**Hand-over note: folding wooden cheese and wine table**

The customer sells picnic gifts and wants a small folding wooden table for two people sitting on the grass. It holds cheese, bread and two glasses of wine. Nobody sits on it. They expect to take 20,000 a year. It is a mid-priced gift: it should look and feel solid, but it isn't a luxury piece.

**Packed and carried**
- Goes into their existing gift carton, 310 × 245 × 70 mm inside, with 10 mm of padding all round.
- Under 1 kg, carried in one hand. The grip needs at least 90 mm of clear width, and must survive a 200 N snatch.

**In use**
- A level top of at least 190 × 220 mm, still 200 mm above the turf once the feet have sunk in. No step over 1 mm anywhere in it.
- Carries 10 kg in the middle.
- Holds one wine glass for each person, safe from a knock. Stems are 6 to 10 mm thick and 60 to 100 mm long, feet 65 to 85 mm across. It must stay upright with one full glass (0.4 kg) in place and nothing else on it.
- Stows two cheese knives underneath, also while carried. They are up to 120 mm long and 50 g, with hardened stainless blades up to 60 mm long and about 1 mm thick, and handles up to 60 mm long and 15 mm across.
- Opens without tools and has no loose pieces. People forget catches, so it must be safe with nothing to fasten.
- Moving parts need less than 10 N and don't drop on fingers.

**Conditions:** food contact, damp grass, wiping down, and storage in heated rooms. Allow for a swing of six points in the wood's moisture.

**Maker:** a woodworking shop that makes kitchen boards. It makes no metal parts and won't pay for moulds. Assembly is by hand, with no time for fitting pieces to each other.

# The design

**Standing up with nothing to fasten**

Padding leaves 290 × 225 × 50 mm for the folded table. Out of that must come a top of 190 × 220 mm, 200 mm above the turf, that holds itself open.

The plain answer is one board with two leg frames folding under it. It fits, but each frame needs a brace or catch to keep it open, and catches get forgotten. Crossed legs are better, because a load only tries to spread them, and the top can stop that. A single board on crossed legs can stay hinged to only one frame if it is to fold flat. It must be hooked onto the other, which is again something to forget.

So I split the top into two leaves. Each is fixed to the far end of a pair of supports, and each pair pivots on the tops of one leg frame. When the legs spread, each frame drags its leaf toward the middle until the seam edges meet. More load presses the seam tighter. Each leaf also lies on the bare part of the other leaf's supports, which brings the top level. Folded, the leaves hang against the leg edges, within the legs' length.

The legs are 288 mm long, 2 mm less than the padding leaves, with 110 mm from top pivot to crossing and 156 mm on to the centre of the round foot. I put the seam 77 mm from each pivot line. Each leg then leans asin(77/110) = 44.4°, its foot stands 156 × 77 / 110 = 109 mm from the seam, and the top is 266 × cos 44.4° + 11 + 11 + 10 = 222 mm high. Crossed at mid-length, the legs would leave more finger room under the handle and press less on the seam, but at this height their feet would stand only 93 mm out. The bare table weighs 7.9 N and would then tip under 7.9 × 93 / 29.5 = 25 N on its front or rear edge, too little with glasses and knives about. Leaning the legs further would also help, but would use up the 22 mm that I keep for sinking into turf.

**Four bars on each side**

From outside inward stand outer support, outer leg, inner leg and inner support. All are acacia, 22 × 11.5 mm, from one planed section. Acacia is hard and suits damp and food better than beech. All four legs are one part, because their two pivot holes are countersunk from opposite faces.

At 100 N the seam thrust is 100 × tan 44.4° × 266 / (2 × 110) = 118 N. For the legs I take the worst case, the whole load over one foot: 100 × 109 = 10,900 N·mm at the crossing. Counting the hole as 10 mm wide right through, the section modulus is about 840 mm³ and the stress about 13 MPa. Sound acacia breaks at around 80 MPa. A support carrying the whole load at mid-span sees 100 × 154 / 4 = 3,850 N·mm. At its screw hole at least 460 mm³ is left, so under 10 MPa.

A rivet would be the cheapest pivot, but it can't be tightened when the wood shrinks. I use a bought sleeve nut, 5 × 18 mm, with an M4 × 10 countersunk screw, both stainless. The smooth sleeve is the journal, so no thread rubs on wood. A 0.5 mm nylon washer separates the bars, and the heads lie 0.5 mm below the surface so the next bar can pass. The sleeve stops 2 mm short of the screw's head, which leaves room to take up wear. At worst, with the load over one foot, a pivot carries 100 × (109 + 77) / 154 = 121 N down and 118 N sideways, 169 N together. Over the 6.5 mm of sleeve in the second bar that is 169 / (5 × 6.5) = 5.2 MPa.

Two stretchers, 197 × 30 × 6 mm, tie left and right together near the feet. The front one joins the outer legs and the rear one the inner legs. Both reach across all four legs, so each also stops the other frame when the table closes. The inner legs stand closer together than the outer ones. On them alone, the rear corners of the top would reach 26 mm past the line through the feet, and 7.9 × 80 / 26 = 24 N would tip the table sideways. So the rear stretcher carries a foot at each end, outside the outer legs: 70 mm of the bars' strip, glued on.

**The leaves and what hangs from them**

Each leaf is 200 × 122.5 × 10 mm, glued up from strips with the grain along the seam. It ends 1.5 mm past the outer supports: at 215 mm, 7.9 × 92 / 21.5 = 34 N near a front corner would tip the table sideways. The supports cross that grain, so glue would fight the wood's movement. Two 3 × 28 mm screws per support hold the leaf instead. The one near the seam has a close 3.2 mm hole and fixes the seam. The other, 50 mm further out, has a 4.5 mm hole. I allow 0.25% per point of moisture: 50 × 6 × 0.0025 = 0.75 mm, which is the room that screw's shank has each way. Its countersunk head can't slide in its cone, though, so it needs a flat-bottomed head on a flat seat. The screws enter the leaf by only 6.5 mm, since a 7 mm pilot must leave 3 mm of wood under the serving face.

A keyhole at each outer edge takes a glass: a 12 mm throat for the stem, then an 18 mm hole whose rim carries the bowl. The glass must be lifted to come out.

The carrying handle is a 20 × 12 mm bar tenoned between the inner supports, 102 mm clear. With the table open it lies under the front leaf with 1 mm to spare, so the knives go under the rear leaf. Straps would hold crumbs and damp. Hardened stainless is magnetic, so I glue a 7 mm rack there with two magnets shut in behind 2 mm of wood. A notch stops each knife's handle from sliding down or sideways.

**Making and assembling it**

At 20,000 a year, sawing, planing and routing in fixtures suit this shop, and no mould is needed. Legs and supports are routed and drilled from the common strip, and the rear feet are routed from it too. Handle, rack and stretchers are sawn from moulded strip or slat, and the stretchers need no routing. The leaves are routed from glued boards, with their pilots drilled from below. Everything is sanded and finished with food-safe oil, with glue faces left bare. All metal is bought.

1. Join the legs of each side at the crossing.
2. Glue the magnets into the rack, and screw the outer supports to the front leaf.
3. Glue the handle between the inner supports, screw on the rear leaf, and glue the rack under it.
4. Swing the legs apart so that a key reaches both ends of the top pivots. Fit the inner legs, then the front half.
5. Glue the two feet to the rear stretcher and clamp them until they hold. Fold the frame square, then glue the stretchers. Three 18 mm brads at each end hold them while the glue sets. They come last because they tie the sides together.

**Against the brief**

The sprung pivots, the flat seats and wider holes for the leaf screws, and the knife guard asked for below aren't in the model yet, and they hold up its release.

- Carton: met. Folded, it is 200 × 288 × 42 mm.
- Mass: met, about 0.8 kg. Some 1.09 litres of wood at 0.7 kg per litre is 0.76 kg, plus fittings.
- Grip: width met, 102 mm, with 54 mm below the bar for fingers. The 200 N snatch is to be tested. The bar sees 200 × 102 / 4 / 480 = 11 MPa, but a stiff glue joint could put close to 50 MPa into the tenons if the shoulders gave no help.
- Top: size met, 200 × 245 mm. At 222 mm high it lets the feet sink 22 mm; how far they do on soft turf is to be tested.
- Step under 1 mm: to be tested. The pivot holes have 0.2 mm of clearance.
- 10 kg: to be tested, because two short seam screws hold each leaf against the 118 N thrust. The bars and pivots have strength to spare by the stresses above. In the leaf, a 40 mm strip spanning 113.5 mm between supports sees about 4 MPa.
- Glasses: stem and foot fit, with 126 mm between the inner legs for an 85 mm foot. How different bowls seat is to be tested. Safety from a knock isn't shown: the bowl rests on an 18 mm rim and a 6 mm stem has 6 mm of play all round, so how far a glass can tilt has to be worked out.
- Upright with one glass: met. It hangs 103.5 mm from the seam, inside the feet at 109 mm.
- Knives: they fit. The magnets' hold, an estimated 10 N, is to be tested. On the open table a 60 mm blade lies bare to 2.5 mm from the rear edge, beside the glass, so the rack needs a guard.
- No tools, loose pieces or catches: met.
- Light movement: to be tested, and missed as drawn once the bars dry out. The pivots are tightened until a raised leaf just stays up with both knives in. The heavier half is 0.28 kg acting 118 mm from its pivots, 0.32 N·m, and the knives add 0.1 kg at about 134 mm, 0.13 N·m. With as much friction again, lifting its edge, 200 mm out, takes about 4.5 N. Spreading the legs turns all three pivot lines at once, and that force is still to be worked out.
- Food contact: to be tested on the oiled wood.
- Damp and moisture swing: missed as drawn at the leaf fixing. The screws farther from the seam need the flat seats and also wider holes, as 0.75 mm leaves nothing over on an assumed rate. The finish is to be tested, and so is the pivots' friction, which changes as the bars swell and shrink between the heads. They move by 22 × 6 × 0.0025 = 0.33 mm, so a rigid pivot slackens in a heated room and the leaf drops. Each pivot needs a spring washer that keeps its pressure over that travel; its force has to be worked out, and it widens the gap between the bars.
- Price: not costed.

The weak spot is the overhang. The bare table tips under about 7.9 × 109 / 13.5 = 64 N pressed on the front or rear edge, and about 7.9 × 92 / 14 = 52 N at the side near the front corners. Cheese should be cut toward the middle, and whether the stance is enough on soft turf is to be tested; if it isn't, the feet must stand farther out. With 100 N on one rear foot, the stretcher's end bends at about 7 MPa and is also pulled away from the inner leg, so that glue joint is to be tested too. The leaf screws are short, the front leaf's stand only 7 mm from its end grain and could split it, the 0.5 mm between bars leaves little for warping, and the glued stretchers can't be taken off for repair. Before release, the screws must be tried for splitting, and the gap set to the warp the shop can hold.

design.py (build123d, millimetres) builds the pieces and their assembly, and ends with product, the parts list, where each made piece names the folder of its shop programs. Its other words: bodies: what moves as one, the first standing still; joins: how the copies of a body hold; joints: a tree, each at 0 in the pose drawn; after: joints that move first; holds_by: the pair that keeps a setting, or hand, or load; lifted: off the floor for this move; stops: copies that meet at the end of a range; order: each copy with the way it comes from, and how far; show: about six seconds of the product at work; stands: false if it is held, hung or bolted down; carries: the load of its use; yearly: how many are made in a year; spec: the ratings, loads, sizes and flows of such a product.

FILE: design.py
from math import asin, degrees, radians, tan

from build123d import *


# Legs and supports: one planed section, with round ends
BAR_W, BAR_T = 22, 11.5
EDGE_R, EDGE_BREAK = 2, 0.5  # open edges are rounded, those that meet another piece chamfered
LEG_L = 288
SUPPORT_L = 185
CROSSING = 110  # from the top pivot: above mid-leg, so that the open feet stand farther out than the top pivots
SEAM = 77  # top pivot to the leaf's seam edge: the open legs' tops stand twice this apart

# Leaves: each is glued up from strips, and drawn as one board
LEAF_L, LEAF_W, LEAF_T, LEAF_CORNER = 200, 245 / 2, 10, 14
GLASS_D, GLASS_THROAT, GLASS_IN = 18, 12, 19  # keyhole for a wine glass stem of 6 to 10

# A leaf is screwed to its supports, without glue: the screw at the seam fixes it, the other has room for the wood to swell
LEAF_SCREW_D, LEAF_SCREW_L, LEAF_SCREW_HEAD, LEAF_SCREW_POINT = 3, 28, 6, 3.6
LEAF_SCREWS_Y, LEAF_SCREW_HOLES = (15, 65), (3.2, 4.5)  # from the seam edge, and their holes in the support
PILOT_D, PILOT_DEPTH = 2.1, 7  # in the leaf

# Knife rack under the rear leaf, for two cheese knives up to 120 long with handles up to 15 thick.
# A blade lies flat over a concealed magnet, and a notch stops the handle sideways and downward
RACK_L, RACK_W, RACK_T, RACK_Y = 96, 44, 7, 68
KNIFE_X, NOTCH_W, NOTCH_L, NOTCH_R = 30, 16, 14, 3.5
MAGNET_D, MAGNET_T, MAGNET_Y, MAGNET_COVER = 15, 4, 4, 2

# Handle
HANDLE_SPAN, HANDLE_W, HANDLE_T = 102, 20, 12
HANDLE_DROP = 17  # below the top pivots
MORTISE_W, MORTISE_T, TENON_L = 12, 6, 7
GLUE_FIT, GLUE_POCKET = 0.2, 0.5  # room for glue round a tenon or magnet, and at a tenon's end

# Stretchers: glued, and pinned with an air nailer
STRETCHER_W, STRETCHER_T, STRETCHER_Z = 30, 6, 44
REAR_FOOT_L = 70  # a piece of the bars' strip at each end of the rear stretcher, outside the outer legs
SLAT_R = 1  # eased edges of the stretchers and the rack
BRAD_HEAD, BRAD_PROUD, BRADS_Z = 1.2, 0.1, (33, 38, 50)
BRAD_D, BRAD_L = 0.8, 18

# Pivots: a sleeve nut and an ISO 10642 M4 screw draw two bars onto a nylon washer, until a raised leaf just stays up.
# The sleeve is the journal, and ends 2 short of the screw's head, so that wear can be taken up
THREAD_D, SCREW_L, HEAD_D, SOCKET_AF, SOCKET_DEPTH = 4, 10, 9, 2.5, 2
SLEEVE_D, SLEEVE_L, SLEEVE_BORE_L, PIVOT_HOLE = 5, 18, 12, 5.2
WASHER_D, WASHER_BORE, WASHER_T = 10, 5.3, 0.5
SUNK = 0.5  # every head lies this far under the wood, clear of what passes over it

# What follows from the sizes
PITCH = BAR_T + WASHER_T
INNER_SUPPORT_X, INNER_LEG_X, OUTER_LEG_X, OUTER_SUPPORT_X = ((HANDLE_SPAN + BAR_T) / 2 + n * PITCH for n in range(4))
PIVOT_Z = LEG_L - BAR_W / 2
CROSSING_Z, SEAM_Z = PIVOT_Z - CROSSING, PIVOT_Z - SEAM
PIVOT_L = 2 * (BAR_T - SUNK) + WASHER_T  # over both heads
SINK_D, LEAF_SINK_D = HEAD_D + 2 * SUNK, LEAF_SCREW_HEAD + 2 * SUNK
STRETCHER_L = 2 * OUTER_SUPPORT_X + BAR_T
MAGNET_HOLE, MAGNET_DEPTH, MORTISE_DEPTH = MAGNET_D + GLUE_FIT, RACK_T - MAGNET_COVER, TENON_L + GLUE_POCKET
TENON_W, TENON_T = MORTISE_W - GLUE_FIT, MORTISE_T - GLUE_FIT
GLASS_Y = LEAF_W - GLASS_IN
LEAN = degrees(asin(SEAM / CROSSING))  # of each leg when the seam closes and stops the spread
SIDES = (-1, 1)
MAGNETS = [(side * KNIFE_X, MAGNET_Y) for side in SIDES]


def screw_places(support_x):
    return [(side * support_x, y) for side in SIDES for y in LEAF_SCREWS_Y]


def bar(length):
    """Lies along +X from its top pivot, which is countersunk on the upper face."""
    with BuildPart() as part:
        with BuildSketch(), Locations(((length - BAR_W) / 2, 0)):
            SlotOverall(length, BAR_W)
        extrude(amount=BAR_T / 2, both=True)
        chamfer(part.edges().group_by(Axis.Z)[0], EDGE_BREAK)
        with Locations((0, 0, BAR_T / 2)):
            CounterSinkHole(PIVOT_HOLE / 2, SINK_D / 2, counter_sink_angle=90)
    return part.part


def make_leg():
    with BuildPart() as leg:
        add(bar(LEG_L))
        chamfer(leg.faces().sort_by(Axis.Z)[-1].outer_wire().edges(), EDGE_BREAK)
        with Locations(Pos(CROSSING, 0, -BAR_T / 2) * Rot(X=180)):
            CounterSinkHole(PIVOT_HOLE / 2, SINK_D / 2, counter_sink_angle=90)
    return leg.part


def make_outer_support():
    with BuildPart() as support:
        add(bar(SUPPORT_L))
        fillet(support.faces().sort_by(Axis.Z)[-1].outer_wire().edges(), EDGE_R)
        for y, d in zip(LEAF_SCREWS_Y, LEAF_SCREW_HOLES):  # countersunk on both edges, so that left and right are alike
            with Locations(*[Plane((SEAM + y, side * BAR_W / 2, 0), z_dir=(0, side, 0)) for side in SIDES]):
                CounterSinkHole(d / 2, LEAF_SINK_D / 2, BAR_W / 2, counter_sink_angle=90)
    return support.part


def make_inner_support():
    with BuildPart() as support:
        add(make_outer_support())
        with BuildSketch(Plane.XY.offset(BAR_T / 2)), Locations((HANDLE_DROP, 0)):
            SlotOverall(MORTISE_W, MORTISE_T, rotation=90)
        extrude(amount=-MORTISE_DEPTH, mode=Mode.SUBTRACT)
    return support.part


def make_handle():
    with BuildPart() as handle:
        with BuildSketch(Plane.YZ):
            RectangleRounded(HANDLE_W, HANDLE_T, EDGE_R)
        extrude(amount=HANDLE_SPAN / 2, both=True)
        with BuildSketch(Plane.YZ):
            SlotOverall(TENON_W, TENON_T)
        extrude(amount=HANDLE_SPAN / 2 + TENON_L, both=True)
    return handle.part


def leaf(support_x):
    """Underside on z = 0, seam edge on y = 0. The seam's flat face is the stop of the open table."""
    with BuildPart() as part:
        with BuildSketch() as outline:
            Rectangle(LEAF_L, LEAF_W, align=(Align.CENTER, Align.MIN))
            fillet(outline.vertices().group_by(Axis.Y)[-1], LEAF_CORNER)
            with Locations((0, GLASS_Y)):
                Circle(GLASS_D / 2, mode=Mode.SUBTRACT)
        extrude(amount=LEAF_T)
        chamfer(part.edges().filter_by(Axis.X).group_by(Axis.Y)[0], EDGE_BREAK)
        fillet(part.edges().filter_by(Plane.XY).filter_by_position(Axis.Y, EDGE_R, LEAF_W + EDGE_R), EDGE_R)
        with BuildSketch(Plane.XZ.offset(-LEAF_W)):  # the throat, with chamfered edges
            x, b = GLASS_THROAT / 2, EDGE_BREAK
            Polygon((0, 0), (x + b, 0), (x, b), (x, LEAF_T - b), (x + b, LEAF_T), (0, LEAF_T), align=None)
            mirror(about=Plane.YZ)
        extrude(amount=GLASS_IN, mode=Mode.SUBTRACT)
        with BuildSketch(), Locations(*screw_places(support_x)):
            Circle(PILOT_D / 2)
        extrude(amount=PILOT_DEPTH, mode=Mode.SUBTRACT)
    return part.part


def make_front_leaf():
    return leaf(OUTER_SUPPORT_X)


def make_rear_leaf():
    return leaf(INNER_SUPPORT_X)


def make_knife_rack():
    """Back on z = 0. The magnets go in from the back, and the leaf shuts them in."""
    with BuildPart() as rack:
        with BuildSketch(Plane.YZ), Locations((0, -RACK_T / 2)):
            RectangleRounded(RACK_W, RACK_T, SLAT_R)
        extrude(amount=RACK_L / 2, both=True)
        with BuildSketch(), Locations(*[(side * KNIFE_X, -RACK_W / 2) for side in SIDES]):
            RectangleRounded(NOTCH_W, 2 * NOTCH_L, NOTCH_R)
        extrude(amount=-RACK_T, mode=Mode.SUBTRACT)
        with Locations(*MAGNETS):
            Hole(MAGNET_HOLE / 2, MAGNET_DEPTH)
    return rack.part


def make_stretcher():
    with BuildPart() as stretcher:
        with BuildSketch(Plane.YZ):
            RectangleRounded(STRETCHER_T, STRETCHER_W, SLAT_R)
        extrude(amount=STRETCHER_L / 2, both=True)
    return stretcher.part


def make_rear_foot():
    """Lies along X, centred."""
    with BuildPart() as foot:
        with BuildSketch():
            SlotOverall(REAR_FOOT_L, BAR_W)
        extrude(amount=BAR_T / 2, both=True)
        chamfer(foot.edges().group_by(Axis.Z)[0], EDGE_BREAK)
        chamfer(foot.edges().group_by(Axis.Z)[-1], EDGE_BREAK)
    return foot.part


def countersunk(shank_d, length):
    """A bought shank with a countersunk socket head: head on z = 0, shank toward -Z."""
    hanging = (Align.CENTER, Align.CENTER, Align.MAX)
    with BuildPart() as part:
        Cylinder(shank_d / 2, length, align=hanging)
        Cone(shank_d / 2, HEAD_D / 2, (HEAD_D - shank_d) / 2, align=hanging)
        with BuildSketch():
            RegularPolygon(SOCKET_AF / 2, 6, major_radius=False)
        extrude(amount=-SOCKET_DEPTH, mode=Mode.SUBTRACT)
    return part.part


def make_sleeve_nut():
    with BuildPart() as nut:
        add(countersunk(SLEEVE_D, SLEEVE_L))
        with Locations(Pos(Z=-SLEEVE_L) * Rot(X=180)):
            Hole(THREAD_D / 2, SLEEVE_BORE_L)
    return nut.part


def make_leaf_screw():
    """Head on z = 0, shank toward -Z."""
    with BuildPart() as screw:
        with BuildSketch(Plane.XZ):
            r, head = LEAF_SCREW_D / 2, LEAF_SCREW_HEAD / 2
            Polygon((0, 0), (0, -LEAF_SCREW_L), (r, LEAF_SCREW_POINT - LEAF_SCREW_L), (r, r - head), (head, 0), align=None)
        revolve(axis=Axis.Z)
    return screw.part


def make_brad():
    """Point on z = 0."""
    with BuildPart() as brad:
        with BuildSketch(Plane.XZ):
            r, head, neck = BRAD_D / 2, BRAD_HEAD / 2, BRAD_L - BRAD_D
            Polygon((0, 0), (r, BRAD_D), (r, neck), (head, neck), (head, BRAD_L), (0, BRAD_L), align=None)
        revolve(axis=Axis.Z)
    return brad.part


def cylinder(d, length, bore=0):
    """A bought magnet or washer, standing on z = 0."""
    with BuildPart() as part:
        with BuildSketch():
            Circle(d / 2)
            if bore:
                Circle(bore / 2, mode=Mode.SUBTRACT)
        extrude(amount=length)
    return part.part


def on_pivot(x, z, facing):
    """A place on a pivot line: the piece's X hangs down, and its Z points to -x or +x."""
    return Location(Plane((x, 0, z), x_dir=(0, 0, -1), z_dir=(facing, 0, 0)))


def on_edges(face, z):
    """A place on the front (-1) or rear (1) edges of the bars: the piece's Y hangs down, and its Z points outward."""
    return Location(Plane((0, face * BAR_W / 2, z), x_dir=(face, 0, 0), z_dir=(0, face, 0)))


if __name__ == "__main__":
    leg, outer_support, inner_support, stretcher = make_leg(), make_outer_support(), make_inner_support(), make_stretcher()
    rear_foot = make_rear_foot()
    sleeve_nut, screw, washer = make_sleeve_nut(), countersunk(THREAD_D, SCREW_L), cylinder(WASHER_D, WASHER_T, WASHER_BORE)
    leaf_screw, brad, magnet = make_leaf_screw(), make_brad(), cylinder(MAGNET_D, MAGNET_T)
    front, rear = on_edges(-1, SEAM_Z), on_edges(1, SEAM_Z)
    rack = rear * Pos(Y=RACK_Y)
    # Midway between two bars, Z inward to the screw's head: crossings, tops of the outer legs, tops of the inner legs
    pivots = [on_pivot(s * (x + PITCH / 2), z, -s)
              for x, z in ((INNER_LEG_X, CROSSING_Z), (OUTER_LEG_X, PIVOT_Z), (INNER_SUPPORT_X, PIVOT_Z)) for s in SIDES]
    leaf_screws = [place * Pos(x, y, SUNK - BAR_W) * Rot(X=180)
                   for place, support_x in ((front, OUTER_SUPPORT_X), (rear, INNER_SUPPORT_X)) for x, y in screw_places(support_x)]
    brads = [on_edges(face, z) * Pos(s * x, 0, STRETCHER_T + BRAD_PROUD - BRAD_L)
             for face, x in ((-1, OUTER_LEG_X), (1, INNER_LEG_X)) for s in SIDES for z in BRADS_Z]
    assembly = Compound(children=[
        *[on_pivot(s * OUTER_LEG_X, PIVOT_Z, -s) * leg for s in SIDES],  # Leg
        *[on_pivot(s * INNER_LEG_X, PIVOT_Z, s) * leg for s in SIDES],  # Leg
        *[on_pivot(s * OUTER_SUPPORT_X, PIVOT_Z, s) * outer_support for s in SIDES],  # Outer support
        *[on_pivot(s * INNER_SUPPORT_X, PIVOT_Z, -s) * inner_support for s in SIDES],  # Inner support
        Pos(Z=PIVOT_Z - HANDLE_DROP) * make_handle(),  # Handle-1
        front * make_front_leaf(),  # Front leaf-1
        rear * make_rear_leaf(),  # Rear leaf-1
        rack * make_knife_rack(),  # Knife rack-1
        Pos(0, -(BAR_W + STRETCHER_T) / 2, STRETCHER_Z) * stretcher,  # Front stretcher-1
        Pos(0, (BAR_W + STRETCHER_T) / 2, STRETCHER_Z) * stretcher,  # Rear stretcher-1
        *[on_pivot(s * OUTER_SUPPORT_X, REAR_FOOT_L / 2, s) * rear_foot for s in SIDES],  # Rear foot
        *[place * Rot(X=180) * Pos(Z=PIVOT_L / 2) * sleeve_nut for place in pivots],  # Sleeve nut
        *[place * Pos(Z=PIVOT_L / 2) * screw for place in pivots],  # Pivot screw
        *[place * Pos(Z=-WASHER_T / 2) * washer for place in pivots],  # Washer
        *[place * leaf_screw for place in leaf_screws],  # Leaf screw
        *[place * brad for place in brads],  # Brad
        *[rack * Pos(x, y, -MAGNET_DEPTH) * magnet for x, y in MAGNETS],  # Magnet
    ])


def copies(name, first, last):
    return [f"{name}-{n}" for n in range(first, last + 1)]


def pivot_parts(first):
    """The left and right pivot of one line."""
    return [copy for name in ("Sleeve nut", "Pivot screw", "Washer") for copy in copies(name, first, first + 1)]


def put(way, *names):
    return {"put": list(names), "from": way, "travel": 30}


def crossed_legs(n, outward, inward):
    """The two legs of one side, joined while both ends of the crossing pivot are open."""
    return {"group": f"legs {n}", "steps": [
        {"group": f"inner leg {n}", "steps": [{"put": [f"Leg-{n + 2}"]}, put(outward, f"Sleeve nut-{n + 4}"), put(inward, f"Washer-{n + 4}")]},
        {"put": [f"Leg-{n}"]}, put(inward, f"Pivot screw-{n + 2}"), put(outward, f"Sleeve nut-{n}"), put(inward, f"Washer-{n}"),
        put(inward, f"@inner leg {n}"), put(inward, f"Pivot screw-{n}")]}


LEFT, RIGHT, FRONT, REAR = [-1, 0, 0], [1, 0, 0], [0, -1, 0], [0, 1, 0]
STAINLESS = {"material": "stainless steel 304", "finish": "stainless steel"}
ACACIA = {"material": "acacia", "finish": "acacia"}
RATING = 100  # newtons on the open top, between the feet
SEAM_THRUST = RATING * tan(radians(LEAN)) * (LEG_L - BAR_W) / (2 * CROSSING)  # pushes each leaf away from its pivots
FULL_SPREAD, FULL_SWING = 165, 329  # the legs with both leaves thrown back, and one leaf with the rest folded
RAISED = {"lean": 0, "spread": 0, "front": 92, "rear": 92}
OPEN = {"lean": LEAN, "spread": 2 * LEAN, "front": 90 - LEAN, "rear": 90 - LEAN}  # each leaf lies on the other's supports

product = {
    "name": "Folding cheese and wine table",
    "yearly": 20000,
    "pieces": {
        **{name: {"folder": name.lower().replace(" ", "_"), **ACACIA}
           for name in ("Leg", "Outer support", "Inner support", "Handle", "Front leaf", "Rear leaf", "Knife rack", "Rear foot")},
        **{name: {"folder": "stretcher", **ACACIA} for name in ("Front stretcher", "Rear stretcher")},
        "Sleeve nut": {"bought": "countersunk sleeve nut M4, 5 x 18", **STAINLESS, "grams": 2, "threads": [
            {"male": False, "d": THREAD_D, "pitch": 0.7, "from": [0, 0, -SLEEVE_L], "to": [0, 0, SLEEVE_BORE_L - SLEEVE_L]}]},
        "Pivot screw": {"bought": "ISO10642 M4x10", **STAINLESS},
        "Washer": {"bought": "nylon shim washer 5.3 x 10 x 0.5", "material": "PA6", "finish": "white plastic", "grams": 0.03},
        "Leaf screw": {"bought": "WOOD 3x28", **STAINLESS},
        "Brad": {"bought": "21 gauge brad nail 0.8 x 18", **STAINLESS, "grams": 0.07},
        "Magnet": {"bought": "MAGNET 15x4"},
    },
    # Screw and sleeve nut are locked together, and can turn in both their bars; the top ones are counted with the legs
    "bodies": {
        "crossing pivots": pivot_parts(1),
        "outer legs": [*copies("Leg", 1, 2), "Front stretcher-1", *copies("Brad", 1, 6), *pivot_parts(3)],
        "inner legs": [*copies("Leg", 3, 4), "Rear stretcher-1", *copies("Rear foot", 1, 2), *copies("Brad", 7, 12), *pivot_parts(5)],
        "front leaf": ["Front leaf-1", *copies("Outer support", 1, 2), *copies("Leaf screw", 1, 4)],
        "rear leaf": ["Rear leaf-1", *copies("Inner support", 1, 2), *copies("Leaf screw", 5, 8),
                      "Handle-1", "Knife rack-1", *copies("Magnet", 1, 2)],
    },
    "joins": [  # wood takes waterproof glue, the magnets epoxy
        *[["Front stretcher-1", copy, "glue"] for copy in copies("Leg", 1, 2)],
        *[["Rear stretcher-1", copy, "glue"] for copy in (*copies("Leg", 3, 4), *copies("Rear foot", 1, 2))],
        *[["Handle-1", copy, "glue"] for copy in copies("Inner support", 1, 2)],
        *[["Knife rack-1", copy, "glue"] for copy in ("Rear leaf-1", *copies("Magnet", 1, 2))],
        *[[f"Pivot screw-{n}", f"Sleeve nut-{n}", "glue"] for n in range(1, 7)],  # medium thread locker
    ],
    "joints": [
        # The outer legs turn on the crossing pivots, and the inner ones twice as far against them, so that the top comes level
        {"name": "lean", "type": "hinge", "on": "crossing pivots", "moves": "outer legs", "at": [0, 0, CROSSING_Z], "axis": LEFT,
         "holds_by": ["Washer-1", "Leg-1"], "lifted": True},
        # In use the seam stops the legs at twice LEAN; they go further only with the leaves thrown back
        {"name": "spread", "type": "hinge", "on": "outer legs", "moves": "inner legs", "at": [0, 0, CROSSING_Z], "axis": RIGHT,
         "range": [0, FULL_SPREAD], "after": {"front": 180, "rear": 180}, "holds_by": ["Washer-1", "Leg-3"], "lifted": True},
        {"name": "front", "type": "hinge", "on": "outer legs", "moves": "front leaf", "at": [0, 0, PIVOT_Z], "axis": LEFT,
         "range": [0, FULL_SWING], "holds_by": ["Washer-3", "Outer support-1"]},
        {"name": "rear", "type": "hinge", "on": "inner legs", "moves": "rear leaf", "at": [0, 0, PIVOT_Z], "axis": RIGHT,
         "range": [0, FULL_SWING], "holds_by": ["Washer-5", "Inner support-1"]},
    ],
    # The open table's stops take three hinges at once, so they stand in OPEN and not here: the seam faces meet,
    # and each leaf lies on the other's supports
    "stops": [
        {"joint": "spread", "at": 0, "between": ["Front stretcher-1", "Leg-3"]},
        {"joint": "spread", "at": FULL_SPREAD, "between": ["Rear stretcher-1", "Leg-1"]},
        {"joint": "front", "at": 0, "between": ["Front leaf-1", "Leg-1"]},
        {"joint": "rear", "at": 0, "between": ["Rear leaf-1", "Leg-3"]},
        *[{"joint": joint, "at": FULL_SWING, "between": ["Front leaf-1", "Rear leaf-1"]} for joint in ("front", "rear")],
    ],
    "order": [
        crossed_legs(1, LEFT, RIGHT), crossed_legs(2, RIGHT, LEFT),
        {"group": "rack", "steps": [{"put": ["Knife rack-1"]}, put(REAR, *copies("Magnet", 1, 2))]},
        {"group": "rear feet", "steps": [{"put": ["Rear stretcher-1"]}, put(FRONT, *copies("Rear foot", 1, 2))]},
        {"group": "front half", "steps": [
            {"put": ["Front leaf-1"]}, put(REAR, *copies("Outer support", 1, 2)), put(REAR, *copies("Leaf screw", 1, 4))]},
        {"put": ["Handle-1"]}, put(LEFT, "Inner support-1"), put(RIGHT, "Inner support-2"),
        put(REAR, "Rear leaf-1"), put(FRONT, *copies("Leaf screw", 5, 8)), put(FRONT, "@rack"),
        put(LEFT, "@legs 1"), put(RIGHT, "Pivot screw-5"), put(RIGHT, "@legs 2"), put(LEFT, "Pivot screw-6"),
        put(FRONT, "@front half"), put(FRONT, *copies("Washer", 3, 4)), put(LEFT, "Sleeve nut-3"), put(RIGHT, "Sleeve nut-4"),
        put(FRONT, "Front stretcher-1"), put(FRONT, *copies("Brad", 1, 6)), put(REAR, "@rear feet"), put(REAR, *copies("Brad", 7, 12)),
    ],
    "show": [
        {"move": RAISED, "seconds": 1}, {"move": OPEN, "seconds": 1.5}, {"move": OPEN, "seconds": 1.5},
        {"move": RAISED, "seconds": 1.2}, {"move": {"front": 0, "rear": 0}, "seconds": 0.8},
    ],
    # The rated load, square to either serving face
    "carries": [{"on": ["Front leaf-1"], "newtons": RATING, "way": REAR}, {"on": ["Rear leaf-1"], "newtons": RATING, "way": FRONT}],
    "stands": False,  # folded, it hangs from the hand; open, it stands on its six feet
    "spec": {"size": [LEAF_L, BAR_W + 2 * LEAF_T, LEG_L], "grams": 810,
             "loads": [{"on": "Handle-1", "newtons": 200, "way": [0, 0, 1]},
                       *[{"on": copy, "newtons": SEAM_THRUST, "way": [0, 0, -1]} for copy in ("Front leaf-1", "Rear leaf-1")]]},
}
